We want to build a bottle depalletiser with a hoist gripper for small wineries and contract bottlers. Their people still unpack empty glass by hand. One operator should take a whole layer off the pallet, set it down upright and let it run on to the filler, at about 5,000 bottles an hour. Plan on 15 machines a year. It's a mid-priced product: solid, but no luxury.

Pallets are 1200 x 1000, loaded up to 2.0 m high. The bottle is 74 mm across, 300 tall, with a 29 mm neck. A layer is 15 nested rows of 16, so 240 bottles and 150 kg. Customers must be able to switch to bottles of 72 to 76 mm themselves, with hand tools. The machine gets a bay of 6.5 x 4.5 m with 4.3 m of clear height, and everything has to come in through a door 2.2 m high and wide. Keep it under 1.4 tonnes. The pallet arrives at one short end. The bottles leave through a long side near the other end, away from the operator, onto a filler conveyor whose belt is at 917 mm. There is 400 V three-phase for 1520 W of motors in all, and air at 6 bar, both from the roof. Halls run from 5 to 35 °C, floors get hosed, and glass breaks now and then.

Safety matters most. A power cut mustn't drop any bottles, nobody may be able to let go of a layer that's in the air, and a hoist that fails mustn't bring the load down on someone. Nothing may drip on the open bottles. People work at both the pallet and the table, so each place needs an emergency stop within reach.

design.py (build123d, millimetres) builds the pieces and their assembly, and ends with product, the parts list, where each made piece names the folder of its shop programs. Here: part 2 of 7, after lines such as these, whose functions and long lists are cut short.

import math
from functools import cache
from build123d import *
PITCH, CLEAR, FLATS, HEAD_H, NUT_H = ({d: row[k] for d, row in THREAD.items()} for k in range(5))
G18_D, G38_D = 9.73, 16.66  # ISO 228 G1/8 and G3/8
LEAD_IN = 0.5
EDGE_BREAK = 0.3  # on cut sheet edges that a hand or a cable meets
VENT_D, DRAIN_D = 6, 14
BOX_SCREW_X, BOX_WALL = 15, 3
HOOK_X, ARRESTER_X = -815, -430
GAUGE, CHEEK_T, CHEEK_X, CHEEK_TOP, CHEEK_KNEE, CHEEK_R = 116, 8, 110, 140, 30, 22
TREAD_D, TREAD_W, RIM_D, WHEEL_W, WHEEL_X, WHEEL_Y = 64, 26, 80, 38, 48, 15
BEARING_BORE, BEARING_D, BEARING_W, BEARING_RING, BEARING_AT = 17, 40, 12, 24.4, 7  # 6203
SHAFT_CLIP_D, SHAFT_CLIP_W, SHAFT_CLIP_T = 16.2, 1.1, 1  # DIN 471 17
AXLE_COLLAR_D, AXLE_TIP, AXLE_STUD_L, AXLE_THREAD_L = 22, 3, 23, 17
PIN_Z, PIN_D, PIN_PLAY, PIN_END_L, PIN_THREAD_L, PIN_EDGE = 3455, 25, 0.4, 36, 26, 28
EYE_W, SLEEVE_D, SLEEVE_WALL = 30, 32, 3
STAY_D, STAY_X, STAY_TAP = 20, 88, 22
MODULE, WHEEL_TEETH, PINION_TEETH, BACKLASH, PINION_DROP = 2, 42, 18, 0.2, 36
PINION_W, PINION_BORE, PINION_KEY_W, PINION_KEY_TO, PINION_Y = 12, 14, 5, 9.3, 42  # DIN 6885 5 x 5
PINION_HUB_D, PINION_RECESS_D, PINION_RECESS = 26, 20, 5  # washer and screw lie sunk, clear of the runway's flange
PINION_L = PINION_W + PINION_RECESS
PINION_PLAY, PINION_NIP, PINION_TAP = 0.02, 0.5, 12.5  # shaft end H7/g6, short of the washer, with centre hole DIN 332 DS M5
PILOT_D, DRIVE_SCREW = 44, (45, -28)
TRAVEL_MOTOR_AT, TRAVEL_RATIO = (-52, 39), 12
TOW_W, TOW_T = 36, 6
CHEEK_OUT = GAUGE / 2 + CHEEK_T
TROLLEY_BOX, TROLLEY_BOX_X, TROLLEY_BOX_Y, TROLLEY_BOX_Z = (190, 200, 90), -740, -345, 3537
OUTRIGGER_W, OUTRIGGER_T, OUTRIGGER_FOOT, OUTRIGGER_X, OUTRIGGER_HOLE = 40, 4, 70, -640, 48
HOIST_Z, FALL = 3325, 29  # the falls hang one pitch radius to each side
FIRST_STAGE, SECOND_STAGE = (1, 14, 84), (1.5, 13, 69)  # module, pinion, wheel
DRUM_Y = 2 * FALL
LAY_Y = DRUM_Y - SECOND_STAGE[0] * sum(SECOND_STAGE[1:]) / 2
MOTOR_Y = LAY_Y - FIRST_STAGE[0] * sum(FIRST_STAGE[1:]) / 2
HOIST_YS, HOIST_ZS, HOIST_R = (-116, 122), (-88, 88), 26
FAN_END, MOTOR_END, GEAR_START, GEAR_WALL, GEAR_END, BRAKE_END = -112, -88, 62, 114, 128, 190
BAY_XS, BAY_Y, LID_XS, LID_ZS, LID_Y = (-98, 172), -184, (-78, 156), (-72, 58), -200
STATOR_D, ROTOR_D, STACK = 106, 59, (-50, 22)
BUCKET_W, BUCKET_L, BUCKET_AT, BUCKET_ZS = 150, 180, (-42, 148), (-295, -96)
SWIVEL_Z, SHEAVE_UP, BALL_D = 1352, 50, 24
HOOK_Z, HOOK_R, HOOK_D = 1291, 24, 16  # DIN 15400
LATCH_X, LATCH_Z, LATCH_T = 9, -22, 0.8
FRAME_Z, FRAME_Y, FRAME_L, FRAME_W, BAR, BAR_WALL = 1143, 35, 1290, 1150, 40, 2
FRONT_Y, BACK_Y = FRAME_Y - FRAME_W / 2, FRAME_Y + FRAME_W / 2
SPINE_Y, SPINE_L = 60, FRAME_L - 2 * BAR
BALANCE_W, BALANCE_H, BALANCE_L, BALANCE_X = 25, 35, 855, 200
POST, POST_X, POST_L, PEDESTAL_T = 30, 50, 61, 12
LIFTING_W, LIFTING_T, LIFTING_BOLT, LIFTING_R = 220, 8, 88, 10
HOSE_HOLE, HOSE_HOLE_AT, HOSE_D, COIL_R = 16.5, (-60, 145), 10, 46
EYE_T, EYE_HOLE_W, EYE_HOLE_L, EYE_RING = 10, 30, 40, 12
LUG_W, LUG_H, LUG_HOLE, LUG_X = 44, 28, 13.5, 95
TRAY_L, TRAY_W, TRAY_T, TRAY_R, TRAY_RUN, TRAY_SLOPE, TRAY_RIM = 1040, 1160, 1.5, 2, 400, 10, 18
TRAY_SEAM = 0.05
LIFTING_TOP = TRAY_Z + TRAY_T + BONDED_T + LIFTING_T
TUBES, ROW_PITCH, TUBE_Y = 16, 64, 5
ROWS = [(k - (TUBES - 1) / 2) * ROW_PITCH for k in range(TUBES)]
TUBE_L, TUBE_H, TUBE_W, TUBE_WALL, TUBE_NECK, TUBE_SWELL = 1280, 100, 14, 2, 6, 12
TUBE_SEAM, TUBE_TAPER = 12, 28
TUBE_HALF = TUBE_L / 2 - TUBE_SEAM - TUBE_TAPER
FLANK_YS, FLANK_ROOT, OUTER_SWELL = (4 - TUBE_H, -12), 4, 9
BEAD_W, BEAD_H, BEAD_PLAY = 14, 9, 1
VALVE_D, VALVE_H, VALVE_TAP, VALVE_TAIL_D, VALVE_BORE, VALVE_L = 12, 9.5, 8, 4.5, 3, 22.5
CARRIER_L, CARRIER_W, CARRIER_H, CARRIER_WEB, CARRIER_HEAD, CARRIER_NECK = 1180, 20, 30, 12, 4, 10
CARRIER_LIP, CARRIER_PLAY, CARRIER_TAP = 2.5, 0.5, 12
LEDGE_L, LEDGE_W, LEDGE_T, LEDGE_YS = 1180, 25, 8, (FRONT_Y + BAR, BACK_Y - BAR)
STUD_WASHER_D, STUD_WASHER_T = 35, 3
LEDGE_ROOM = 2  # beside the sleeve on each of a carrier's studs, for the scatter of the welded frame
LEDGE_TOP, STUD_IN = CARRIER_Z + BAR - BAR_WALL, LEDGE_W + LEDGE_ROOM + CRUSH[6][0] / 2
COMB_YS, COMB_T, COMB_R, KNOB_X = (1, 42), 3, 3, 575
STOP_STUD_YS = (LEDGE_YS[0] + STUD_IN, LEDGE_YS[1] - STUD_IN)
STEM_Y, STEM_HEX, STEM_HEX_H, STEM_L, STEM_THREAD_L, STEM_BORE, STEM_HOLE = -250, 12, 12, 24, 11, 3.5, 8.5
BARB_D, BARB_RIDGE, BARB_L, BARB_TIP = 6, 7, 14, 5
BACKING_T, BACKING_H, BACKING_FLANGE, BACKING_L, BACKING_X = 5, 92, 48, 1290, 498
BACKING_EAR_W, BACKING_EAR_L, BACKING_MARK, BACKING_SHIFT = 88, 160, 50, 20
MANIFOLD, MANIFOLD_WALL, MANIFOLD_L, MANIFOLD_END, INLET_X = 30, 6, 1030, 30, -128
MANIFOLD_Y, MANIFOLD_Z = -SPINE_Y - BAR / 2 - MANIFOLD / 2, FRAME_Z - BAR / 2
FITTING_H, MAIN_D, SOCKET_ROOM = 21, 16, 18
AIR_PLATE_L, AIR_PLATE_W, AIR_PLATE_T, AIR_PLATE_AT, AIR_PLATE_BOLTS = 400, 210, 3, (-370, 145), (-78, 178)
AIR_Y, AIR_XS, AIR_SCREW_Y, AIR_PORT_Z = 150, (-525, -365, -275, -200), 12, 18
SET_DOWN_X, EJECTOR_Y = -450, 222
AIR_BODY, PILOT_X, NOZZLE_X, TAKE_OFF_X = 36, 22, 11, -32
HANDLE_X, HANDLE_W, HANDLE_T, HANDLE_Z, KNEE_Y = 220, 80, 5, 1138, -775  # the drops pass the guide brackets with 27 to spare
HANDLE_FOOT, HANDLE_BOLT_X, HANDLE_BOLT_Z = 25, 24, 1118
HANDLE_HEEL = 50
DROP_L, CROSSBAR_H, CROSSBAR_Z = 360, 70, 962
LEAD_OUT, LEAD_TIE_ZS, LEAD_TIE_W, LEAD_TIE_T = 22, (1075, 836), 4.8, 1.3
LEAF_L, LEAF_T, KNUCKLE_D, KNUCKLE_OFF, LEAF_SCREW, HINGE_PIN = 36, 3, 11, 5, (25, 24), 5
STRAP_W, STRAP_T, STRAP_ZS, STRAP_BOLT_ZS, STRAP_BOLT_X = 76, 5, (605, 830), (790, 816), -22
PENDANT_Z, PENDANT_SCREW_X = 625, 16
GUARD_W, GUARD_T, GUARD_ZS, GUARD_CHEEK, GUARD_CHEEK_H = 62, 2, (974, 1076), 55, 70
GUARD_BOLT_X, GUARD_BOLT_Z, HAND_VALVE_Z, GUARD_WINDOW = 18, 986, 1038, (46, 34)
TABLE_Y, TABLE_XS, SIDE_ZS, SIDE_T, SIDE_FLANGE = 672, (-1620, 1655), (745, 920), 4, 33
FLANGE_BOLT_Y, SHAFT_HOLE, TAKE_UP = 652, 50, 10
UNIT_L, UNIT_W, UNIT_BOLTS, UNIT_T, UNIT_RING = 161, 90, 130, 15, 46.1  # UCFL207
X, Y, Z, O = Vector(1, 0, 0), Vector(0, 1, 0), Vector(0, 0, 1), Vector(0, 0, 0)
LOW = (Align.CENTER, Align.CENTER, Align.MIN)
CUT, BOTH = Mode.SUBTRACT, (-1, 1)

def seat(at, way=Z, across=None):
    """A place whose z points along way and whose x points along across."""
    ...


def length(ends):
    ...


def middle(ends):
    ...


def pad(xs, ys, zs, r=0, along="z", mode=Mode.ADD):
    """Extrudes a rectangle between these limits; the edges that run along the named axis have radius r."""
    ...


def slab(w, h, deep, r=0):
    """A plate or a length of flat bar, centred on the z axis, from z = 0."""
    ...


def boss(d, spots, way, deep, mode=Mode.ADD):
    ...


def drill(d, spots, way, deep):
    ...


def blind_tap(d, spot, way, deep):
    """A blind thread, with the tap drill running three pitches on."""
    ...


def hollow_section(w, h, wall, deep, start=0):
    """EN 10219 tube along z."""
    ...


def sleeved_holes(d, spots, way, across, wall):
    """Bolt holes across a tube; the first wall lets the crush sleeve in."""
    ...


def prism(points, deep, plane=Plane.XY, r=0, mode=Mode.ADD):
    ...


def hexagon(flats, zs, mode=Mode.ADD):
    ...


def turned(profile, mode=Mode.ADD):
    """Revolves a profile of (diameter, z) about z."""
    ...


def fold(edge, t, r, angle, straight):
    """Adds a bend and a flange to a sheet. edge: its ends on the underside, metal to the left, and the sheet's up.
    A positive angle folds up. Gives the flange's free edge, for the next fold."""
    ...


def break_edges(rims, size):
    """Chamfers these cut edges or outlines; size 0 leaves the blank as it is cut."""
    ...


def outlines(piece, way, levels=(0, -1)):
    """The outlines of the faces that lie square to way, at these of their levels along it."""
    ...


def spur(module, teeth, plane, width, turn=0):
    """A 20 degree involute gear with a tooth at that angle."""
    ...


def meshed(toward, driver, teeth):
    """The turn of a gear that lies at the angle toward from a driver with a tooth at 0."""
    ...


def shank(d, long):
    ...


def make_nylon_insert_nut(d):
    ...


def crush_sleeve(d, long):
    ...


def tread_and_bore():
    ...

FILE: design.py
@cache
def make_plain_wheel():
    with BuildPart() as wheel:
        boss(RIM_D, [(0, 0, TREAD_W)], Z, WHEEL_W - TREAD_W)
        chamfer(wheel.edges().group_by(Axis.Z)[-1], 1)
        tread_and_bore()
    return wheel.part


@cache
def make_geared_wheel():
    with BuildPart() as wheel:
        spur(MODULE, WHEEL_TEETH, Plane.XY.offset(TREAD_W), WHEEL_W - TREAD_W)
        tread_and_bore()
    return wheel.part


AXLE_FACE = GAUGE / 2 - WHEEL_Y
AXLE_END = AXLE_FACE + AXLE_STUD_L
AXLE_SEAT = [(BEARING_BORE - 2 * LEAD_IN, AXLE_TIP), (BEARING_BORE, AXLE_TIP + LEAD_IN), (BEARING_BORE, BEARING_AT + BEARING_W),
             (AXLE_COLLAR_D, BEARING_AT + BEARING_W)]
AXLE_STUD = [(9.6, AXLE_END), (12, AXLE_END - 1.2), (12, AXLE_FACE), (AXLE_COLLAR_D, AXLE_FACE)]


@cache
def make_wheel_axle():
    with BuildPart() as axle:
        turned([(0, AXLE_TIP), *AXLE_SEAT, *AXLE_STUD[::-1], (0, AXLE_END)])
        groove = BEARING_AT - SHAFT_CLIP_W
        turned([(SHAFT_CLIP_D, groove), (AXLE_COLLAR_D, groove), (AXLE_COLLAR_D, BEARING_AT), (SHAFT_CLIP_D, BEARING_AT)], CUT)
    return axle.part


PINION_HUB = [(PINION_HUB_D - 2 * LEAD_IN, PINION_L), (PINION_HUB_D, PINION_L - LEAD_IN), (PINION_HUB_D, PINION_W)]
PINION_MOUTH = [(PINION_RECESS_D + 2 * LEAD_IN, 0), (PINION_RECESS_D, LEAD_IN), (PINION_RECESS_D, PINION_RECESS)]


@cache
def make_pinion():
    """Slides onto the gearmotor's key, and the end screw clamps it against the shaft's shoulder."""
    with BuildPart() as pinion:
        spur(MODULE, PINION_TEETH, Plane.XY, PINION_W)
        turned([(0, PINION_L), *PINION_HUB, (0, PINION_W)])
        turned([(0, 0), *PINION_MOUTH, (PINION_BORE, PINION_RECESS), (PINION_BORE, PINION_L - LEAD_IN), (PINION_BORE + 2 * LEAD_IN, PINION_L),
                (0, PINION_L)], CUT)
        pad((0, PINION_KEY_TO), (-PINION_KEY_W / 2, PINION_KEY_W / 2), (0, PINION_L), mode=CUT)
    return pinion.part


PIN_SHOULDER = (GAUGE - PIN_PLAY) / 2
PIN_HALF = GAUGE / 2 + PIN_END_L
PIN_END = [(13, PIN_HALF), (16, PIN_HALF - 1.5), (16, PIN_SHOULDER), (PIN_D - 2, PIN_SHOULDER), (PIN_D, PIN_SHOULDER - 1)]


@cache
def make_load_pin():
    with BuildPart() as pin:
        turned([(0, PIN_HALF), *PIN_END, *[(d, -z) for d, z in PIN_END[::-1]], (0, -PIN_HALF)])
    return pin.part


@cache
def make_pin_sleeve():
    with BuildPart() as sleeve:
        boss(SLEEVE_D, [O], Z, (GAUGE - EYE_W) / 2)
        drill(SLEEVE_D - 2 * SLEEVE_WALL, [O], Z, GAUGE)
    return sleeve.part


@cache
def make_trolley_stay():
    """Spaces the side plates, and passes close under the runway so that the trolley can't jump."""
    with BuildPart() as stay:
        boss(STAY_D, [O], Z, GAUGE)
        blind_tap(10, O, Z, STAY_TAP)
        blind_tap(10, (0, 0, GAUGE), -Z, STAY_TAP)
    return stay.part


OUTRIGGER_BOLTS = [OUTRIGGER_X - OUTRIGGER_HOLE + s * BOX_SCREW_X for s in BOTH]
OUTRIGGER_L = -TROLLEY_BOX_Y - CHEEK_OUT - TOW_T


@cache
def make_tow_bar(edge=EDGE_BREAK):
    long = ARRESTER_X - HOOK_X
    with BuildPart() as bar:
        with BuildSketch():
            with Locations((long / 2, 0)):
                SlotCenterToCenter(long, TOW_W)
        extrude(amount=TOW_T)
        drill(16.3, [O, (long, 0, 0)], Z, TOW_T)
        drill(6, [(x - HOOK_X, 0, 0) for x in OUTRIGGER_BOLTS], Z, TOW_T)  # tapped for the outrigger
        break_edges(outlines(bar, Z), edge)
    return bar.part


@cache
def make_outrigger():
    """Holds the trolley's junction box clear of the runway."""
    t, half, w = OUTRIGGER_T, OUTRIGGER_L / 2, OUTRIGGER_W / 2
    with BuildPart() as bracket:
        slab(OUTRIGGER_L - 4 * t, OUTRIGGER_W, t)
        for s in BOTH:
            fold(((s * (half - 2 * t), -s * w), (s * (half - 2 * t), s * w), Z), t, t, 90, OUTRIGGER_FOOT)
        drill(CLEAR[6], [(-half, 0, OUTRIGGER_X - x) for x in OUTRIGGER_BOLTS], X, OUTRIGGER_L)
    return bracket.part


# The travel gearmotor lies about its output shaft, z = 0 on the trolley's plate
@cache
def make_travel_gear_case():
    x, y = TRAVEL_MOTOR_AT
    with BuildPart() as case:
        pad((-100, 70), (-68, 85), (30, 76), 40)
        fillet(case.edges().group_by(Axis.Z)[-1], 5)
        turned([(0, -6), (PILOT_D - 1, -6), (PILOT_D, -5.5), (PILOT_D, 0), (52, 0), (52, 30), (0, 30)])
        feet = [(s * DRIVE_SCREW[0], DRIVE_SCREW[1], 0) for s in BOTH]
        boss(18, feet, Z, 30)
        drill(8, feet, Z, 18)
        pad((-94, 64), (-62, 79), (40, 66), 34, mode=CUT)
        drill(35, [(0, 0, -6)], Z, 46)
        drill(26, [(x, y, 66)], Z, 10)
    return case.part


@cache
def make_travel_motor_frame():
    x, y = TRAVEL_MOTOR_AT
    with BuildPart() as frame:
        pad((x - 42, x + 42), (y - 42, y + 42), (76, 112), 16)
        for k in range(-2, 3):
            pad((x - 49, x + 49), (y + 12 * k - 2, y + 12 * k + 2), (80, 112))
            pad((x + 12 * k - 2, x + 12 * k + 2), (y - 49, y + 49), (80, 112))
        boss(82, [(x, y, 112)], Z, 76)
        drill(74, [(x, y, 76)], Z, 104)
        drill(26, [(x, y, 180)], Z, 8)
    return frame.part


@cache
def make_travel_cover():
    x, y = TRAVEL_MOTOR_AT
    with BuildPart() as cover:
        pad((x - 52, x + 48), (-35, 122), (112, 230), 8)
        fillet(cover.edges().group_by(Axis.Z)[-1], 5)
        pad((x - 49, x + 45), (-32, 119), (115, 227), 5, mode=CUT)
        drill(82, [(x, y, 112)], Z, 3)
        drill(12, [(x + 45, 102, 200)], X, 3)
        for k in range(4):
            pad((x - 52, x - 51), (-20, 107), (135 + 22 * k, 139 + 22 * k), mode=CUT)
    return cover.part


@cache
def make_travel_inverter():
    x, _ = TRAVEL_MOTOR_AT
    with BuildPart() as board:
        pad((x - 40, x + 36), (117, 119), (122, 220))
        pad((x - 34, x + 30), (92, 117), (126, 160))
        boss(20, [(x - 22, 117, 175), (x + 4, 117, 175)], -Y, 28)
        pad((x - 5, x + 25), (96, 117), (190, 214))
    return board.part


@cache
def make_travel_output():
    """Output shaft with its key and its wheel."""
    front, d = PINION_Y - CHEEK_OUT, PINION_BORE - PINION_PLAY
    tip, shoulder = front + PINION_RECESS + PINION_NIP, front + PINION_L
    with BuildPart() as shaft:
        turned([(0, tip), (d - 2 * LEAD_IN, tip), (d, tip + LEAD_IN), (d, shoulder), (17, shoulder), (17, 44), (119.5, 44), (119.5, 60), (0, 60)])
        pad((0, PINION_KEY_TO - 0.3), (-PINION_KEY_W / 2, PINION_KEY_W / 2), (tip + 1, shoulder - LEAD_IN))
        blind_tap(5, (0, 0, tip), Z, PINION_TAP)
    return shaft.part


@cache
def make_travel_rotor():
    with BuildPart() as rotor:
        turned([(0, 44), (10, 44), (10, 100), (39, 100), (39, 156), (10, 156), (10, 214), (0, 214)])
    return rotor.part


@cache
def make_stator(outside, bore, stack, winding):
    """A lamination stack from z = 0 with its two end windings."""
    with BuildPart() as stator:
        turned([(bore, 0), (bore + 4, 0), (bore + 4, -winding), (outside - 10, -winding), (outside - 10, 0), (outside, 0), (outside, stack),
                (outside - 10, stack), (outside - 10, stack + winding), (bore + 4, stack + winding), (bore + 4, stack), (bore, stack)])
    return stator.part


# ================================================================ Chain hoist, a bought unit
def across_hoist(x, y):
    return Plane(origin=(x, y, 0), x_dir=Y, z_dir=X)


def hanging_eye(low):
    """The lug round a load pin at z = 0, from z = low."""
    with BuildSketch(Plane.XZ) as outline:
        Circle(25)
        Polygon((-45, low), (45, low), (25, 0), (-25, 0), align=None)
        Circle(PIN_D / 2 + 0.05, mode=CUT)
    return outline.sketch


@cache
def make_hoist_housing():
    up = PIN_Z - HOIST_Z
    with BuildPart() as housing:
        pad((MOTOR_END, GEAR_START), HOIST_YS, HOIST_ZS, HOIST_R, "x")
        for k in range(5):  # cooling fins over and under the motor
            for s in BOTH:
                pad((MOTOR_END + 10, 46), (-100 + 13 * k, -92 + 13 * k), (s * 62, s * 90), mode=CUT)
        for s in BOTH:  # cored pockets
            for xs in ((MOTOR_END + 6, -26), (26, GEAR_START - 14)):
                pad(xs, (20, 112), (s * 34, s * 78), 10, "x", CUT)
        extrude(Pos(0, 0, up) * hanging_eye(HOIST_ZS[1] - up), amount=EYE_W / 2, both=True)
        pad((-28, 28), (-52, 52), (-128, -62), 12)  # chain guide and dead end
        pad((-22, 22), (104, 116), (-112, -70))  # the bucket's lug
        drill(STATOR_D, [(MOTOR_END + 11, MOTOR_Y, 0)], X, 125)
        drill(35, [(MOTOR_END, MOTOR_Y, 0)], X, GEAR_START - MOTOR_END)
        drill(35, [(GEAR_START - 11, LAY_Y, 0)], X, 11)
        drill(47, [(-34, DRUM_Y, 0)], X, GEAR_START + 34)
        drill(84, [(-17, DRUM_Y, 0)], X, 34)
        drill(24, [(0, FALL, 0), (0, 3 * FALL, 0)], -Z, 130)
        drill(24, [(0, -FALL, -85)], -Z, 45)
    return housing.part


@cache
def make_hoist_gear_case():
    with BuildPart() as case:
        pad((GEAR_START, GEAR_END), HOIST_YS, HOIST_ZS, HOIST_R, "x")
        pad((GEAR_START, GEAR_WALL), (HOIST_YS[0] + 6, HOIST_YS[1] - 6), (HOIST_ZS[0] + 6, HOIST_ZS[1] - 6), HOIST_R - 6, "x", CUT)
        drill(35, [(GEAR_WALL, MOTOR_Y, 0), (GEAR_WALL, LAY_Y, 0)], X, 11.5)
        drill(47, [(GEAR_WALL, DRUM_Y, 0)], X, 12.5)
        drill(15.2, [(GEAR_WALL, MOTOR_Y, 0), (GEAR_WALL, DRUM_Y, 0)], X, 20)
    return case.part


def hoist_cover(builder, xs, closed):
    pad(xs, HOIST_YS, HOIST_ZS, HOIST_R, "x")
    fillet(builder.edges().group_by(Axis.X)[-(closed > 0)], 10)
    pad([x - 4 * closed for x in xs], (HOIST_YS[0] + 4, HOIST_YS[1] - 4), (HOIST_ZS[0] + 4, HOIST_ZS[1] - 4), HOIST_R - 4, "x", CUT)


@cache
def make_hoist_fan_cover():
    with BuildPart() as cover:
        hoist_cover(cover, (FAN_END, MOTOR_END), -1)
        for k in range(-3, 4):
            pad((FAN_END, FAN_END + 4), (-98, 40), (16 * k - 3, 16 * k + 3), mode=CUT)
    return cover.part


@cache
def make_hoist_brake_cover():
    with BuildPart() as cover:
        hoist_cover(cover, (GEAR_END, BRAKE_END), 1)
        drill(16, [(150, HOIST_YS[0], 52)], Y, 5)
    return cover.part


@cache
def make_hoist_electrics_bay():
    with BuildPart() as bay:
        pad(BAY_XS, (BAY_Y, HOIST_YS[0]), (-84, 74), 22, "y")
        fillet(bay.edges().group_by(Axis.Y)[0], 8)
        pad((LID_XS[0] + 4, LID_XS[1] - 4), (BAY_Y, BAY_Y + 8), (LID_ZS[0] + 4, LID_ZS[1] - 4), 14, "y", CUT)
        pad((BAY_XS[0] + 4, BAY_XS[1] - 4), (BAY_Y + 8, HOIST_YS[0]), (-80, 70), 18, "y", CUT)
        boss(26, [(60, -155, -84)], -Z, 22)
        drill(14, [(60, -155, -80)], -Z, 26)
    return bay.part


@cache
def make_hoist_lid():
    with BuildPart() as lid:
        pad(LID_XS, (LID_Y, BAY_Y), LID_ZS, 18, "y")
        fillet(lid.edges().group_by(Axis.Y)[0], 9)
        pad((LID_XS[0] + 28, LID_XS[1] - 28), (LID_Y, LID_Y + 1.5), (-34, 22), 6, "y", CUT)
        pad((LID_XS[0] + 5, LID_XS[1] - 5), (LID_Y + 5, BAY_Y), (LID_ZS[0] + 5, LID_ZS[1] - 5), 13, "y", CUT)
    return lid.part


@cache
def make_hoist_board():
    """Main, up, down and fast contactors, transformer, brake rectifier and terminals."""
    y = HOIST_YS[0]
    with BuildPart() as board:
        pad((-66, 126), (y - 3, y), (-58, 58))
        for k in range(4):
            pad((-62 + 46 * k, -20 + 46 * k), (y - 54, y - 3), (6, 54), 3, "y")
        pad((-62, -2), (y - 50, y - 3), (-52, -2), 6, "y")
        pad((96, 122), (y - 24, y - 3), (-50, -10))
        pad((14, 88), (y - 46, y - 3), (-40, -16))
    return board.part


@cache
def make_hoist_rotor():
    module, teeth, _ = FIRST_STAGE
    with BuildPart() as rotor:
        boss(15, [(FAN_END + 7, MOTOR_Y, 0)], X, 94 - FAN_END - 7)
        boss(ROTOR_D, [(STACK[0], MOTOR_Y, 0)], X, length(STACK))
        spur(module, teeth, across_hoist(94, MOTOR_Y), 18)
        boss(15, [(112, MOTOR_Y, 0)], X, 48)
        boss(96, [(MOTOR_END - 4, MOTOR_Y, 0)], X, 2)
        with Locations(across_hoist(MOTOR_END - 10, MOTOR_Y)):
            with PolarLocations(32, 8):
                Box(30, 2, 12)
    return rotor.part


@cache
def make_slip_clutch():
    """Friction discs, disc springs and setting nut."""
    with BuildPart() as clutch:
        turned([(15, 0), (56, 0), (56, 5), (52, 5), (52, 8), (56, 8), (56, 13), (40, 13), (34, 19), (26, 19), (26, 25), (15, 25)])
    return clutch.part


@cache
def make_hoist_brake():
    with BuildPart() as brake:
        turned([(66, 0), (87, 0), (87, 36), (20, 36), (20, 8), (66, 8)])
    return brake.part


@cache
def make_hoist_lay_shaft():
    with BuildPart() as shaft:
        boss(15, [(GEAR_START - 10.5, LAY_Y, 0)], X, 73)
        spur(SECOND_STAGE[0], SECOND_STAGE[1], across_hoist(66, LAY_Y), 30)
        spur(FIRST_STAGE[0], FIRST_STAGE[2], across_hoist(96, LAY_Y), 14, meshed(0, *FIRST_STAGE[1:]))
    return shaft.part


@cache
def make_hoist_output_shaft():
    with BuildPart() as shaft:
        boss(25, [(-33, DRUM_Y, 0)], X, 159)
        boss(10, [(126, DRUM_Y, 0)], X, 14)
        spur(SECOND_STAGE[0], SECOND_STAGE[2], across_hoist(68, DRUM_Y), 22, meshed(0, *SECOND_STAGE[1:]))
    return shaft.part


@cache
def make_chain_wheel(bore):
    """Six pockets for EN 818-7 chain 5 x 15."""
    with BuildPart() as wheel:
        turned([(bore, -13), (68, -13), (68, -9), (2 * FALL - 5, -9), (2 * FALL - 5, 9), (68, 9), (68, 13), (bore, 13)])
        with PolarLocations(FALL - 3, 6):
            Box(12, 16, 6, mode=CUT)
    return wheel.part


@cache
def make_hoist_limit_switch():
    with BuildPart() as switch:
        pad((GEAR_END, 172), (DRUM_Y - 30, DRUM_Y + 30), (-28, 60), 8, "x")
        drill(10.2, [(GEAR_END, DRUM_Y, 0)], X, 13)
    return switch.part


@cache
def make_hoist_load_switch():
    """Feels the pull on the chain's dead end. It closes under 150 kg at the hook: the head weighs 115, and 265 with a layer."""
    with BuildPart() as switch:
        pad((28, 52), (-FALL - 11, -FALL + 25), (HOIST_ZS[0] - 30, HOIST_ZS[0]), 4)
    return switch.part


@cache
def make_chain_bucket():
    low, top = BUCKET_ZS
    with BuildPart() as bucket:
        for wall, mode in ((0, Mode.ADD), (3, CUT)):
            for z, less in ((low + wall, 50), (low + 12 + wall, 22), (low + 40, 8), (top, 0)):
                with BuildSketch(Plane.XY.offset(z)):
                    with Locations(BUCKET_AT):
                        RectangleRounded(BUCKET_W - less - 2 * wall, BUCKET_L - less - 2 * wall, 24 - wall)
            loft(ruled=True, mode=mode)
        pad((BUCKET_AT[0] - BUCKET_W / 2 + 2, BUCKET_AT[0] + BUCKET_W / 2 - 2), (116, 122), (top - 16, top))
        prism([(122, top - 4), (236, top - 4), (236, top + 6), (190, 10), (122, 40)], 6, Plane.YZ.offset(BUCKET_AT[0] - 40))  # hanger
    return bucket.part


@cache
def make_hook_block():
    with BuildPart() as block:
        prism([(-20, -16), (20, -16), (42, 22), (42, 92), (-42, 92), (-42, 22)], 50, Plane.YZ.offset(-25), 14)
        fillet(block.edges().group_by(Axis.X)[0] + block.edges().group_by(Axis.X)[-1], 6)
        pad((-14, 14), (-45, 45), (15, 95), mode=CUT)
        boss(16, [(-27, 0, SHEAVE_UP)], X, 54)
        Sphere(BALL_D / 2 + 0.05, mode=CUT)
        drill(HOOK_D + 3, [O], -Z, 20)
    return block.part


@cache
def make_hook():
    down, neck = HOOK_Z - SWIVEL_Z, 50
    back = HOOK_R * math.cos(math.radians(neck)) / (1 - math.cos(math.radians(neck)))
    with BuildPart() as hook:
        with BuildLine(Plane.XZ) as path:
            bow = CenterArc((0, down), HOOK_R, -15, -165 - neck)
            JernArc(bow @ 1, bow % 1, back, neck)
        tip = Vector(HOOK_R * math.cos(math.radians(15)), 0, down - HOOK_R * math.sin(math.radians(15)))
        with BuildSketch(Plane(origin=tip, z_dir=Z.rotate(Axis.Y, 15))):
            Circle(HOOK_D / 2)
        sweep(path=path.wire())
        boss(HOOK_D + 0.4, [O], -Z, 12)
        Sphere(BALL_D / 2)
        pad((0, LATCH_X), (-5, 5), (LATCH_Z - 5, LATCH_Z + 5))
        drill(4, [(LATCH_X, 0, LATCH_Z)], -X, 9)  # tapped for the latch
    return hook.part


@cache
def make_hook_latch():
    leaf = [(LATCH_X, LATCH_Z + 5), (LATCH_X, LATCH_Z - 5), (14.6, HOOK_Z - SWIVEL_Z - 2)]
    with BuildPart() as latch:
        prism([*leaf, *[(x + LATCH_T, z) for x, z in leaf[::-1]]], 10, Plane.XZ.offset(-5))
        drill(CLEAR[4], [(LATCH_X, 0, LATCH_Z)], X, LATCH_T)
    return latch.part


# The load arrester is a bought unit; it lies about its load pin
ARRESTER_DRUM, ARRESTER_SHEAVE, ARRESTER_SHEAVE_R = (-5, -215), (-195, -305), 42
ARRESTER_BOLTS = (ARRESTER_DRUM, (83, -116), (83, -306), (-135, -215))


@cache
def make_arrester_case():
    with BuildPart() as case:
        for s in BOTH:
            pad((-165, 140), (s * 56, s * 60), (-360, -72), 10, "y")
            pad((-150, 130), (s * 56, s * 78), (-360, -356))
        pad((-120, 95), (-56, 56), (-80, -72))
        extrude(hanging_eye(-72), amount=EYE_W / 2, both=True)
        drill(16, [(x, -60, z) for x, z in ARRESTER_BOLTS], Y, 120)
    return case.part


@cache
def make_arrester_drum():
    x, z = ARRESTER_DRUM
    with BuildPart() as drum:
        boss(240, [(x, -56, z), (x, 50, z)], Y, 6)
        boss(200, [(x, -50, z)], Y, 100)
        pad((-165, -161), (-56, 56), (-250, -82))
        pad((-165, x - 110), (-56, -50), (-230, -200))
        a, b = ARRESTER_SHEAVE
        boss(2 * ARRESTER_SHEAVE_R - 5, [(a, -6, b)], Y, 12)
        boss(2 * ARRESTER_SHEAVE_R + 14, [(a, -22, b), (a, 6, b)], Y, 16)
        pad((-162, -146), (-56, 56), (b - 15, z))
        for d, ys in ((34, (-56, 56)), (16, (-60, 60)), (36, (-63, -60)), (36, (60, 63))):  # spacers, tie bolts and washers
            boss(d, [(a, ys[0], b) for a, b in ARRESTER_BOLTS], Y, length(ys))
        with BuildSketch(Plane.XZ.offset(63), Plane.XZ.offset(-74)):
            with Locations(*ARRESTER_BOLTS):
                RegularPolygon(12, 6, major_radius=False)
        extrude(amount=11)
    return drum.part


# ================================================================ Head
BACKING_BOLT_X = BACKING_X + BACKING_MARK
MANIFOLD_BOLT_X = (MANIFOLD_L + MANIFOLD_END) / 2
HANDLE_BOLT_XS = [s * HANDLE_X + k * HANDLE_BOLT_X for s in BOTH for k in BOTH]
LIFTING_BOLTS = [(i * LIFTING_BOLT, j * LIFTING_BOLT, 0) for i in BOTH for j in BOTH]


def mitred_bar(outside):
    """A frame tube centred on z = 0, y up, with its long side toward +x."""
    hollow_section(BAR, BAR, BAR_WALL, outside + BAR, -(outside + BAR) / 2)
    for s in BOTH:
        split(bisect_by=Plane(origin=(0, 0, s * (outside - BAR) / 2), z_dir=(-1, 0, s)), keep=Keep.BOTTOM)


@cache
def make_front_bar():
    with BuildPart() as bar:
        mitred_bar(FRAME_L)
        sleeved_holes(6, [(0, -BAR / 2, s * BACKING_BOLT_X) for s in BOTH], Y, BAR, BAR_WALL)
        sleeved_holes(6, [(BAR / 2, HANDLE_BOLT_Z - MANIFOLD_Z, x) for x in HANDLE_BOLT_XS], -X, BAR, BAR_WALL)
    return bar.part


@cache
def make_back_bar():
    with BuildPart() as bar:
        mitred_bar(FRAME_L)
        sleeved_holes(6, [(0, -BAR / 2, s * BACKING_BOLT_X) for s in BOTH], Y, BAR, BAR_WALL)
    return bar.part


@cache
def make_balance_bar():
    """Offsets the handles and the air set, so that the head hangs level from its one eye."""
    with BuildPart() as bar:
        slab(BALANCE_W, BALANCE_H, BALANCE_L)
    return bar.part


@cache
def make_end_bar():
    with BuildPart() as bar:
        mitred_bar(FRAME_W)
    return bar.part


@cache
def make_front_spine():
    with BuildPart() as bar:
        hollow_section(BAR, BAR, BAR_WALL, SPINE_L, -SPINE_L / 2)
        sleeved_holes(6, [(-BAR / 2, 0, s * MANIFOLD_BOLT_X) for s in BOTH], X, BAR, BAR_WALL)
    return bar.part


@cache
def make_back_spine():
    with BuildPart() as bar:
        hollow_section(BAR, BAR, BAR_WALL, SPINE_L, -SPINE_L / 2)
        sleeved_holes(6, [(0, BAR / 2, AIR_PLATE_AT[0] + x) for x in AIR_PLATE_BOLTS], -Y, BAR, BAR_WALL)
        sleeved_holes(6, [(0, -BAR / 2, s * BACKING_BOLT_X) for s in BOTH], Y, BAR, BAR_WALL)
    return bar.part


@cache
def make_frame_sleeve():
    with BuildPart() as sleeve:
        crush_sleeve(6, BAR - BAR_WALL)
    return sleeve.part


@cache
def make_post():
    with BuildPart() as post:
        hollow_section(POST, POST, BAR_WALL, POST_L)
        drill(VENT_D, [(0, POST / 2, POST_L / 2)], -Y, BAR_WALL)  # weld vent
    return post.part


@cache
def make_pedestal_plate():
    with BuildPart() as plate:
        slab(LIFTING_W, LIFTING_W, PEDESTAL_T, LIFTING_R)
        drill(10, LIFTING_BOLTS, Z, PEDESTAL_T)  # tapped M10
    return plate.part


@cache
def make_lifting_plate():
    with BuildPart() as plate:
        slab(LIFTING_W, LIFTING_W, LIFTING_T, LIFTING_R)
        drill(CLEAR[10], LIFTING_BOLTS, Z, LIFTING_T)
    return plate.part


@cache
def make_lifting_eye():
    bears = HOOK_Z - math.sqrt((HOOK_R - HOOK_D / 2) ** 2 - (EYE_T / 2) ** 2) - LIFTING_TOP  # where the hook's saddle carries it
    crown, half = bears - EYE_HOLE_W / 2, EYE_HOLE_W / 2 + EYE_RING
    with BuildPart() as eye:
        with BuildSketch():
            Rectangle(2 * half, crown, align=(Align.CENTER, Align.MIN))
            with Locations((0, crown)):
                Circle(half)
            with Locations((0, bears - EYE_HOLE_L / 2)):
                SlotOverall(EYE_HOLE_L, EYE_HOLE_W, rotation=90, mode=CUT)
        extrude(amount=EYE_T)
    return eye.part


@cache
def make_rope_lug():
    with BuildPart() as lug:
        with BuildSketch():
            Rectangle(LUG_W, LUG_H, align=(Align.CENTER, Align.MIN))
            with Locations((0, LUG_H)):
                Circle(LUG_W / 2)
                Circle(LUG_HOLE / 2, mode=CUT)
        extrude(amount=EYE_T)
    return lug.part


@cache
def make_rope_socket():
    """The fork on the arrester's rope, about its bolt."""
    with BuildPart() as socket:
        pad((-13, 13), (-17, 17), (-17, 42), 12, "x")
        turned([(0, 40), (24, 40), (16, 100), (0, 100)])
        pad((-EYE_T / 2, EYE_T / 2), (-20, 20), (-20, 26), mode=CUT)
        drill(LUG_HOLE, [(-13, 0, 0)], X, 26)
    return socket.part


TRAY_FLOOR = (TRAY_L - 2 * TRAY_RUN, TRAY_W - 2 * TRAY_RUN)
TRAY_UP = Z.rotate(Axis.X, -TRAY_SLOPE)  # the way that a panel's rim points


@cache
def make_tray_floor():
    with BuildPart() as floor:
        slab(*TRAY_FLOOR, TRAY_T)
        drill(CLEAR[10], LIFTING_BOLTS, Z, TRAY_T)
        drill(HOSE_HOLE, [HOSE_HOLE_AT], Z, TRAY_T)
    return floor.part


def tray_panel(inner):
    """One slope of the tray that keeps chain oil off the bottles, from its low edge at y = 0."""
    low, slant = inner / 2 - TRAY_SEAM, TRAY_RUN / math.cos(math.radians(TRAY_SLOPE))
    high = low + TRAY_RUN
    prism([(-low, 0), (low, 0), (high, slant), (-high, slant)], TRAY_T)
    fold(((high, slant), (-high, slant), Z), TRAY_T, TRAY_R, 90 - TRAY_SLOPE, TRAY_RIM)


@cache
def make_tray_side(edge=EDGE_BREAK):
    with BuildPart() as panel:
        tray_panel(TRAY_FLOOR[1])
        break_edges(outlines(panel, TRAY_UP, [-1]), edge)
    return panel.part


@cache
def make_tray_end(edge=EDGE_BREAK):
    with BuildPart() as panel:
        tray_panel(TRAY_FLOOR[0])
        break_edges(outlines(panel, TRAY_UP, [-1]), edge)
    return panel.part


def mirrored(half):
    return [*half, *[(-x, y) for x, y in half[::-1]]]


# Seen along the carrier, from its top: a waisted bar with a slot for the tube's bead, which has 1 of play in width and in height
CARRIER_SECTION = mirrored([
    (CARRIER_W / 2, 0), (CARRIER_W / 2, -CARRIER_HEAD), (CARRIER_WEB / 2, -CARRIER_HEAD), (CARRIER_WEB / 2, -CARRIER_HEAD - CARRIER_NECK),
    (CARRIER_W / 2, -CARRIER_HEAD - CARRIER_NECK), (CARRIER_W / 2, -CARRIER_H), (TUBE_NECK / 2 + CARRIER_PLAY, -CARRIER_H),
    (TUBE_NECK / 2 + CARRIER_PLAY, CARRIER_LIP - CARRIER_H), (BEAD_W / 2 + CARRIER_PLAY, CARRIER_LIP - CARRIER_H),
    (BEAD_W / 2 + CARRIER_PLAY, CARRIER_LIP + BEAD_H + BEAD_PLAY - CARRIER_H)])[::-1]
CARRIER_ROOF = CARRIER_H - CARRIER_LIP - BEAD_H - BEAD_PLAY


@cache
def make_carrier():
    with BuildPart() as carrier:
        prism(CARRIER_SECTION, CARRIER_L, Plane.XY.offset(-CARRIER_L / 2))
        drill(STEM_HOLE, [(0, 0, TUBE_Y - STEM_Y)], -Y, CARRIER_ROOF)
        for y in STOP_STUD_YS:
            blind_tap(6, (0, 0, TUBE_Y - y), -Y, CARRIER_TAP)
    return carrier.part


@cache
def make_ledge():
    """Welded inside the front and the back bar. The carriers hang on it by their washers, and slide along it to another pitch."""
    with BuildPart() as ledge:
        slab(LEDGE_W, LEDGE_T, LEDGE_L)
        drill(6, [(0, -LEDGE_T / 2, LEDGE_L / 2 + s * KNOB_X) for s in BOTH], Y, LEDGE_T)  # tapped for the knobs
    return ledge.part


@cache
def make_carrier_nut():
    """Tightens on a sleeve round the carrier's stud; its captive washer reaches 10.5 over the ledge."""
    lock_nut = make_nylon_insert_nut(6)
    with BuildPart() as nut:
        boss(STUD_WASHER_D, [O], Z, STUD_WASHER_T)
        drill(CLEAR[6], [O], Z, STUD_WASHER_T)
        with Locations((0, 0, STUD_WASHER_T)):
            add(lock_nut)
    return nut.part

@cache
def make_comb(edge=EDGE_BREAK):
    """Lies on a ledge and spaces the carriers' washers. It bears no load, and lifts straight off for another bottle. y = 0 is the frame's inner face."""
    notch = STUD_WASHER_D + CARRIER_PLAY
    with BuildPart() as comb:
        with BuildSketch():
            with Locations((0, middle(COMB_YS))):
                RectangleRounded(LEDGE_L, length(COMB_YS), COMB_R)
            with Locations(*[(x, STUD_IN - LEDGE_ROOM + notch / 2) for x in ROWS]):
                SlotCenterToCenter(notch, notch, rotation=90, mode=CUT)
        extrude(amount=COMB_T)
        drill(CLEAR[6], [(s * KNOB_X, LEDGE_W / 2, 0) for s in BOTH], Z, COMB_T)
        break_edges(outlines(comb, Z), edge)
    return comb.part


def teardrop(z, wall=0, edge=TUBE_NECK, thick=TUBE_W):
    """The tube's section at z, or its bore's; y = 0 is the carrier's underside."""
    tip, belly, ys = edge / 2 - wall, thick / 2 - wall, (-TUBE_NECK - wall, wall - TUBE_H)
    with BuildSketch(Plane.XY.offset(z)) as section:
        with BuildLine():
            for s, y in zip(BOTH, ys):
                ThreePointArc((s * tip, ys[0]), (s * belly, middle(ys)), (s * tip, ys[1]))
                Line((-tip, y), (tip, y))
        make_face()
    return section.sketch


@cache
def make_gripper_tube():
    """Rubber on a fabric ply, with both ends pinched and vulcanised, and a bead that slides into the carrier. It is rated for 1 bar and works at 0.4."""
    zs, port = (-TUBE_L / 2, TUBE_L / 2), (0, CARRIER_H - CARRIER_ROOF, TUBE_Y - STEM_Y)
    outside, bore = teardrop(0), teardrop(0, TUBE_WALL)
    ends = [[teardrop(s * TUBE_HALF), *[teardrop(s * z, 0, 2 * TUBE_WALL, 2 * TUBE_WALL + 1) for z in (zs[1] - TUBE_SEAM, zs[1])]] for s in BOTH]
    with BuildPart() as tube:
        pad((-BEAD_W / 2, BEAD_W / 2), (CARRIER_LIP, CARRIER_LIP + BEAD_H), zs)
        pad((-TUBE_NECK / 2, TUBE_NECK / 2), (-TUBE_NECK, CARRIER_LIP), zs)
        extrude(outside, amount=TUBE_HALF, both=True)
        for sections in ends:
            loft(sections, ruled=True)
        extrude(bore, amount=TUBE_HALF, both=True, mode=CUT)
        pad((-TUBE_W, TUBE_W), FLANK_YS, (-TUBE_HALF, TUBE_HALF), mode=CUT)
        drill(VALVE_D, [port], -Y, VALVE_H)
        drill(VALVE_TAIL_D, [port], -Y, VALVE_L)
    return tube.part


@cache
def make_tube_flank():
    """The moving part of the tube."""
    outside, bore = teardrop(0), teardrop(0, TUBE_WALL)
    with BuildPart() as flank:
        extrude(outside, amount=TUBE_HALF, both=True)
        extrude(bore, amount=TUBE_HALF, both=True, mode=CUT)
        pad((0, TUBE_W), FLANK_YS, (-TUBE_HALF, TUBE_HALF), mode=Mode.INTERSECT)
    return flank.part


@cache
def make_tube_valve():
    """The threaded bush that is vulcanised into the bead. The air stem draws it against the carrier, which also holds the tube lengthwise."""
    with BuildPart() as bush:
        turned([(8, 0), (VALVE_D, 0), (VALVE_D, -VALVE_H), (VALVE_TAIL_D, -VALVE_H), (VALVE_TAIL_D, -VALVE_L), (VALVE_BORE, -VALVE_L),
                (VALVE_BORE, -VALVE_TAP), (8, -VALVE_TAP)])
    return bush.part


STEM_SHANK = [(6.4, -STEM_L), (8, 0.8 - STEM_L), (8, 0)]
STEM_TOP = STEM_HEX_H + BARB_L
STEM_BARB = [(BARB_D - LEAD_IN, STEM_TOP), (BARB_RIDGE, STEM_TOP - BARB_TIP + 1), (BARB_RIDGE, STEM_TOP - BARB_TIP),
             (BARB_D, STEM_TOP - BARB_TIP), (BARB_D, STEM_HEX_H)]


@cache
def make_air_stem():
    with BuildPart() as stem:
        hexagon(STEM_HEX, (0, STEM_HEX_H))
        turned([(0, -STEM_L), *STEM_SHANK, *STEM_BARB[::-1], (0, STEM_TOP)])
        drill(STEM_BORE, [(0, 0, -STEM_L)], Z, STEM_L + STEM_TOP)
    return stem.part


@cache
def make_backing_plate(edge=EDGE_BREAK):
    """Backs the outermost tube against 1400 N, at either end of the head; its slots follow that tube to another row pitch.
    z = 0 lies against the frame, and the web hangs along +z at x = 0."""
    t, half, ear = BACKING_T, BACKING_L / 2, (FRAME_W + BAR - BACKING_EAR_L) / 2
    with BuildPart() as plate:
        pad((2 * t, BACKING_FLANGE), (-half, half), (0, t))
        for y in (-ear, 0, ear):
            pad((3 * t, BACKING_EAR_W), (y - BACKING_EAR_L / 2, y + BACKING_EAR_L / 2), (0, t), LIFTING_R)
        fold(((2 * t, half), (2 * t, -half), Z), t, t, 90, BACKING_H - 2 * t)
        with BuildSketch() as slots:
            with Locations(*[(BACKING_MARK, s * y) for s in BOTH for y in (SPINE_Y - FRAME_Y, (FRAME_W - BAR) / 2)]):
                SlotCenterToCenter(2 * BACKING_SHIFT, CLEAR[6])
        extrude(slots.sketch, amount=t, mode=CUT)
        ears = [side for rim in outlines(plate, Z, [0, 1]) for side in rim.edges() if side.center().X > 3 * t]
        break_edges(outlines(plate, Y) + outlines(plate, Z, [-1]) + ears, edge)
    return plate.part


@cache
def make_star_knob():
    with BuildPart() as knob:
        with BuildSketch(Plane.XY.offset(10)):
            Circle(16)
            with PolarLocations(18, 7):
                Circle(5, mode=CUT)
        extrude(amount=11)
        boss(12, [O], Z, 10)
        shank(6, 12)
    return knob.part


@cache
def make_weld_stud(flange=7.5):
    with BuildPart() as stud:
        turned([(0, 0), (flange, 0), (flange, 1), (6, 1), (6, 15.4), (4.8, 16), (0, 16)])
    return stud.part


@cache
def make_manifold():
    inner = MANIFOLD / 2 - MANIFOLD_WALL
    with BuildPart() as tube:
        with BuildSketch():
            Rectangle(MANIFOLD, MANIFOLD)
            Rectangle(2 * inner, 2 * inner, mode=CUT)
        extrude(amount=MANIFOLD_L / 2, both=True)
        drill(G18_D, [(0, inner, x) for x in ROWS], Y, MANIFOLD_WALL)
        drill(G38_D, [(0, inner, INLET_X)], Y, MANIFOLD_WALL)
    return tube.part


@cache
def make_manifold_end():
    with BuildPart() as block:
        slab(MANIFOLD, MANIFOLD, MANIFOLD_END)
        drill(CLEAR[6], [(-MANIFOLD / 2, 0, MANIFOLD_END / 2)], X, MANIFOLD)
    return block.part


AIR_UNITS = {**{name: Pos(x, AIR_Y) for name, x in zip(("Regulator", "Grip valve", "Relief valve", "Pressure switch"), AIR_XS)},
             "Set-down valve": Pos(SET_DOWN_X, EJECTOR_Y), "Ejector": seat((AIR_XS[1], EJECTOR_Y, 0), Z, Y)}


@cache
def make_air_plate(edge=EDGE_BREAK):
    x, y = AIR_PLATE_AT
    with BuildPart() as plate:
        slab(AIR_PLATE_L, AIR_PLATE_W, AIR_PLATE_T, LIFTING_R)
        drill(CLEAR[6], [(at, SPINE_Y - y) for at in AIR_PLATE_BOLTS], Z, AIR_PLATE_T)
        drill(SOCKET_ROOM, [(-BACKING_BOLT_X - x, SPINE_Y - y)], Z, AIR_PLATE_T)
        drill(CLEAR[4], [(at * Pos(0, s * AIR_SCREW_Y)).position - Vector(x, y) for at in AIR_UNITS.values() for s in BOTH], Z, AIR_PLATE_T)
        break_edges(outlines(plate, Z), edge)
    return plate.part


@cache
def make_inlet_elbow():
    high = FRAME_Z + AIR_PLATE_T + AIR_PORT_Z - MANIFOLD_Z - MANIFOLD / 2
    with BuildPart() as elbow:
        hexagon(22, (0, 6))
        turned([(0, -7), (G38_D, -7), (G38_D, 0), (20, 0), (20, high), (0, high)])
        boss(24, [(0, -12, high)], Y, 44)
        drill(12, [(0, 0, -7)], Z, high + 7)
        drill(MAIN_D + 0.2, [(0, -8, high)], Y, 40)
    return elbow.part


def air_body(long, pilots=()):
    """A valve body on z = 0 with a push-in port at each end, two M4 holes underneath, and ports for 6 mm tube on top."""
    slab(long, AIR_BODY, AIR_BODY, 3)
    boss(24, [(-long / 2 - 8, 0, AIR_PORT_Z)], X, long + 16)
    drill(MAIN_D + 0.2, [(-long / 2 - 8, 0, AIR_PORT_Z)], X, long + 16)
    drill(4, [(0, s * AIR_SCREW_Y, 0) for s in BOTH], Z, 9)
    for x in pilots:
        boss(12, [(x, 0, AIR_BODY)], Z, 12)
        drill(6.2, [(x, 0, AIR_BODY)], Z, 12)


@cache
def make_regulator():
    """With the tee at its inlet that feeds the hand valve."""
    tee = (TAKE_OFF_X, 0, AIR_PORT_Z)
    with BuildPart() as regulator:
        air_body(40)
        turned([(0, AIR_BODY), (32, AIR_BODY), (32, 50), (52, 50), (54, 86), (48, 92), (0, 92)])
        boss(12, [(0, -18, 22)], -Y, 8)
        boss(40, [(0, -26, 22)], -Y, 20)  # gauge
        boss(20, [(-20, 0, AIR_PORT_Z)], -X, 24)
        boss(11, [tee], -Y, 22)
        drill(HOSE_D + 0.2, [(-20, 0, AIR_PORT_Z)], -X, 24)
        drill(6.2, [tee], -Y, 22)
    return regulator.part


@cache
def make_grip_valve():
    """Its exhaust port, toward +y, is shut while the tubes are full."""
    exhaust = (0, AIR_BODY / 2 + 8, AIR_PORT_Z)
    with BuildPart() as valve:
        air_body(64, (-PILOT_X, PILOT_X))
        boss(24, [exhaust], -Y, 8)
        drill(MAIN_D + 0.2, [exhaust], -Y, 16)
        drill(12, [exhaust], -Y, exhaust[1])
    return valve.part


@cache
def make_set_down_valve():
    """Lies in the release line, and vents it unless its coil is fed."""
    ports = [(s * NOZZLE_X, 0, AIR_BODY) for s in BOTH]
    with BuildPart() as valve:
        slab(44, AIR_BODY, AIR_BODY, 3)
        pad((-11, 11), (AIR_BODY / 2, AIR_BODY / 2 + 30), (4, AIR_BODY), 3, "y")  # coil and plug
        boss(12, ports, Z, 12)
        drill(6.2, ports, Z, 12)
        drill(4, [(0, s * AIR_SCREW_Y, 0) for s in BOTH], Z, 9)
    return valve.part


@cache
def make_ejector():
    """Sucks at the grip valve's exhaust. The release line runs through the tee on its nozzle, and on to that valve's pilot."""
    with BuildPart() as ejector:
        air_body(44, (-NOZZLE_X, NOZZLE_X))
    return ejector.part


@cache
def make_relief_valve():
    with BuildPart() as valve:
        air_body(32)
        hexagon(19, (AIR_BODY, AIR_BODY + 8))
        boss(15, [(0, 0, AIR_BODY + 8)], Z, 20)
    return valve.part


@cache
def make_pressure_switch():
    with BuildPart() as switch:
        air_body(32)
        pad((-14, 14), (-14, 14), (AIR_BODY, AIR_BODY + 24), 4)
    return switch.part


# ================================================================ Handles
HANDLE_REACH = FRONT_Y - KNEE_Y
KNUCKLE = (KNEE_Y - HANDLE_T - KNUCKLE_OFF, HANDLE_Z + KNUCKLE_OFF)


@cache
def make_handle_arm():
    """y = 0 is the frame's front face. The hanging drop bears on the heel when the head is pushed."""
    t, w = HANDLE_T, HANDLE_W / 2
    with BuildPart() as arm:
        pad((-w, w), (2 * t - HANDLE_REACH, -2 * t), (0, t))
        fold(((-w, 2 * t - HANDLE_REACH), (w, 2 * t - HANDLE_REACH), Z), t, t, -90, HANDLE_HEEL)
        fold(((w, -2 * t), (-w, -2 * t), Z), t, t, -90, HANDLE_FOOT)
        drill(CLEAR[6], [(s * HANDLE_BOLT_X, 0, HANDLE_BOLT_Z - HANDLE_Z + t) for s in BOTH], -Y, t)
        drill(5, [(s * LEAF_SCREW[0], KNUCKLE[0] + LEAF_SCREW[1] - FRONT_Y, 0) for s in BOTH], Z, t)  # tapped for the hinge
    return arm.part


@cache
def make_handle_drop(edge=EDGE_BREAK):
    with BuildPart() as drop:
        pad((-HANDLE_W / 2, HANDLE_W / 2), (-DROP_L, 0), (0, HANDLE_T), 2)
        drill(5, [(s * LEAF_SCREW[0], KNUCKLE_OFF - LEAF_SCREW[1], 0) for s in BOTH], Z, HANDLE_T)  # tapped for the hinge
        drill(5, [(STRAP_BOLT_X, z - HANDLE_Z, 0) for z in STRAP_BOLT_ZS], Z, HANDLE_T)  # tapped for the strap
        break_edges(outlines(drop, Z), edge)
    return drop.part


@cache
def make_crossbar(edge=EDGE_BREAK):
    with BuildPart() as bar:
        slab(2 * HANDLE_X - HANDLE_W, CROSSBAR_H, HANDLE_T)
        drill(5, [(s * GUARD_BOLT_X, GUARD_BOLT_Z - CROSSBAR_Z, 0) for s in BOTH], Z, HANDLE_T)  # tapped for the guard
        break_edges(bar.edges().filter_by(Axis.X), edge)
    return bar.part


def hinge_leaf(knuckles, side):
    """A leaf along +y about a pin on the x axis; side: the way along z to its seat."""
    w, back = HANDLE_W / 2, (side * KNUCKLE_OFF, side * (KNUCKLE_OFF - LEAF_T))
    pad((-w, w), (KNUCKLE_D / 2 + 1, LEAF_L), back)
    for xs in knuckles:
        boss(KNUCKLE_D, [(xs[0], 0, 0)], X, length(xs))
        pad(xs, (0, KNUCKLE_D), back)
    drill(CLEAR[5], [(s * LEAF_SCREW[0], LEAF_SCREW[1], 0) for s in BOTH], Z * side, KNUCKLE_OFF)


@cache
def make_fixed_leaf():
    with BuildPart() as leaf:
        hinge_leaf([(-40, -24.1), (-7.9, 7.9), (24.1, 40)], -1)
        boss(HINGE_PIN, [(-HANDLE_W / 2, 0, 0)], X, HANDLE_W)
    return leaf.part


@cache
def make_moving_leaf():
    with BuildPart() as leaf:
        hinge_leaf([(-24, -8), (8, 24)], 1)
        drill(HINGE_PIN + 0.1, [(-HANDLE_W / 2, 0, 0)], X, HANDLE_W)
    return leaf.part


@cache
def make_pendant_strap():
    """y = 0 is at the pendant's screws."""
    with BuildPart() as strap:
        pad((-STRAP_W / 2, STRAP_W / 2), [z - PENDANT_Z for z in STRAP_ZS], (0, STRAP_T), 5)
        drill(CLEAR[5], [(STRAP_BOLT_X, z - PENDANT_Z, 0) for z in STRAP_BOLT_ZS] + [(s * PENDANT_SCREW_X, 0, 0) for s in BOTH], Z, STRAP_T)
    return strap.part


# A pendant hangs with its back on y = 0 and its screws at z = 0
@cache
def make_pendant_head():
    with BuildPart() as head:
        pad((-29, 29), (-58, 0), (-32, 24), 8)
        fillet(head.edges().group_by(Axis.Z)[-1], 5)
        pad((-21, 21), (-50, -8), (24, 27), 5)  # cap
        with Locations((0, -29, 24)):
            Cone(12, 8, 26, align=LOW)
        drill(11, [(0, -29, -20)], Z, 70)
        drill(5, [(s * PENDANT_SCREW_X, 0, 0) for s in BOTH], -Y, 15)
        for s in BOTH:
            boss(7, [(s * 29, -16, z) for z in (-22, 8)], X * s, 1.5)  # the case's screws
    return head.part


@cache
def make_cable_tie():
    """Round a handle's drop, whose back is on y = 0, and its lead."""
    loop = mirrored([(5, -LEAD_OUT - 5.5), (HANDLE_W / 2, -HANDLE_T), (HANDLE_W / 2, 0)])
    with BuildPart() as band:
        with BuildSketch() as outline:
            Polygon(*loop, align=None)
            offset(amount=LEAD_TIE_T)
            Polygon(*loop, align=None, mode=CUT)
        extrude(outline.sketch, amount=LEAD_TIE_W / 2, both=True)
        pad((10, 18), (LEAD_TIE_T, 6), (-4, 4))
    return band.part


@cache
def make_pendant_grip():
    with BuildPart() as grip:
        for z, w, deep in ((-188, 26, 26), (-180, 38, 38), (-108, 40, 40), (-92, 50, 52), (-32, 54, 54)):
            with BuildSketch(Plane.XY.offset(z)):
                with Locations((0, -2 - max(deep, 38) / 2)):
                    RectangleRounded(w, deep, 9)
        loft(ruled=True)
        pad((-16, 16), (-60, -50), (-94, -34), 5, "y", CUT)
    return grip.part


@cache
def make_pendant_bezel():
    with BuildPart() as bezel:
        pad((-16, 16), (-59, -50), (-94, -34), 5, "y")
    return bezel.part


@cache
def make_pendant_button():
    with BuildPart() as button:
        boss(20, [O], Z, 5)
        fillet(button.edges().group_by(Axis.Z)[-1], 2)
    return button.part


@cache
def make_valve_guard():
    """Cheeks and hood stand 9 beyond the lever's tip; the tubes leave through the hood's window. y = 0 is at the hand valve's screws."""
    t, w, (low, top), (wide, deep) = GUARD_T, GUARD_W / 2, [z - HAND_VALVE_Z for z in GUARD_ZS], GUARD_WINDOW
    with BuildPart() as guard:
        pad((-w, w), (low, top), (0, t))
        fold(((w, top - GUARD_CHEEK_H), (w, top - t), Z), t, t, 90, GUARD_CHEEK)
        fold(((-w, top - t), (-w, top - GUARD_CHEEK_H), Z), t, t, 90, GUARD_CHEEK)
        fold(((w - t, top), (t - w, top), Z), t, t, 90, GUARD_CHEEK)
        pad((-wide / 2, wide / 2), (top, top + 2 * t), (6 * t, 6 * t + deep), 4, "y", CUT)
        drill(CLEAR[5], [(s * GUARD_BOLT_X, GUARD_BOLT_Z - HAND_VALVE_Z, 0) for s in BOTH], Z, t)
        drill(CLEAR[4], [(s * AIR_SCREW_Y, 0, 0) for s in BOTH], Z, t)
    return guard.part


@cache
def make_hand_valve():
    """The lever is locked in the middle until its knob is pulled out."""
    with BuildPart() as valve:
        slab(46, 44, 24, 3)
        turned([(0, 24), (20, 24), (20, 28), (8, 29), (8, 35), (14, 37), (14, 46), (0, 48)])
        ports = [(x, 22, 15) for x in (-15, 0, 15)]
        boss(11, ports, Y, 10)
        drill(6.2, ports, Y, 10)
        drill(4, [(s * AIR_SCREW_Y, 0, 0) for s in BOTH], Z, 10)
    return valve.part


# ================================================================ Table and cross conveyor
# A side lies with its outer face on z = 0 and the shafts' height on y = 0
TABLE_IN = TABLE_Y - SIDE_T


def drive_end(x, t):
    """The hole that the head shaft passes through, and those of its bearing's two bolts."""
    drill(SHAFT_HOLE, [(x, 0, 0)], Z, t)
    drill(CLEAR[14], [(x + s * UNIT_BOLTS / 2, 0, 0) for s in BOTH], Z, t)


def idler_end(x, t):
    """The slot in which the idler axle is set to the chains' length."""
    with BuildSketch() as slot:
        with Locations((x, 0)):
            SlotCenterToCenter(TAKE_UP, CLEAR[16])
    extrude(slot.sketch, amount=t, mode=CUT)
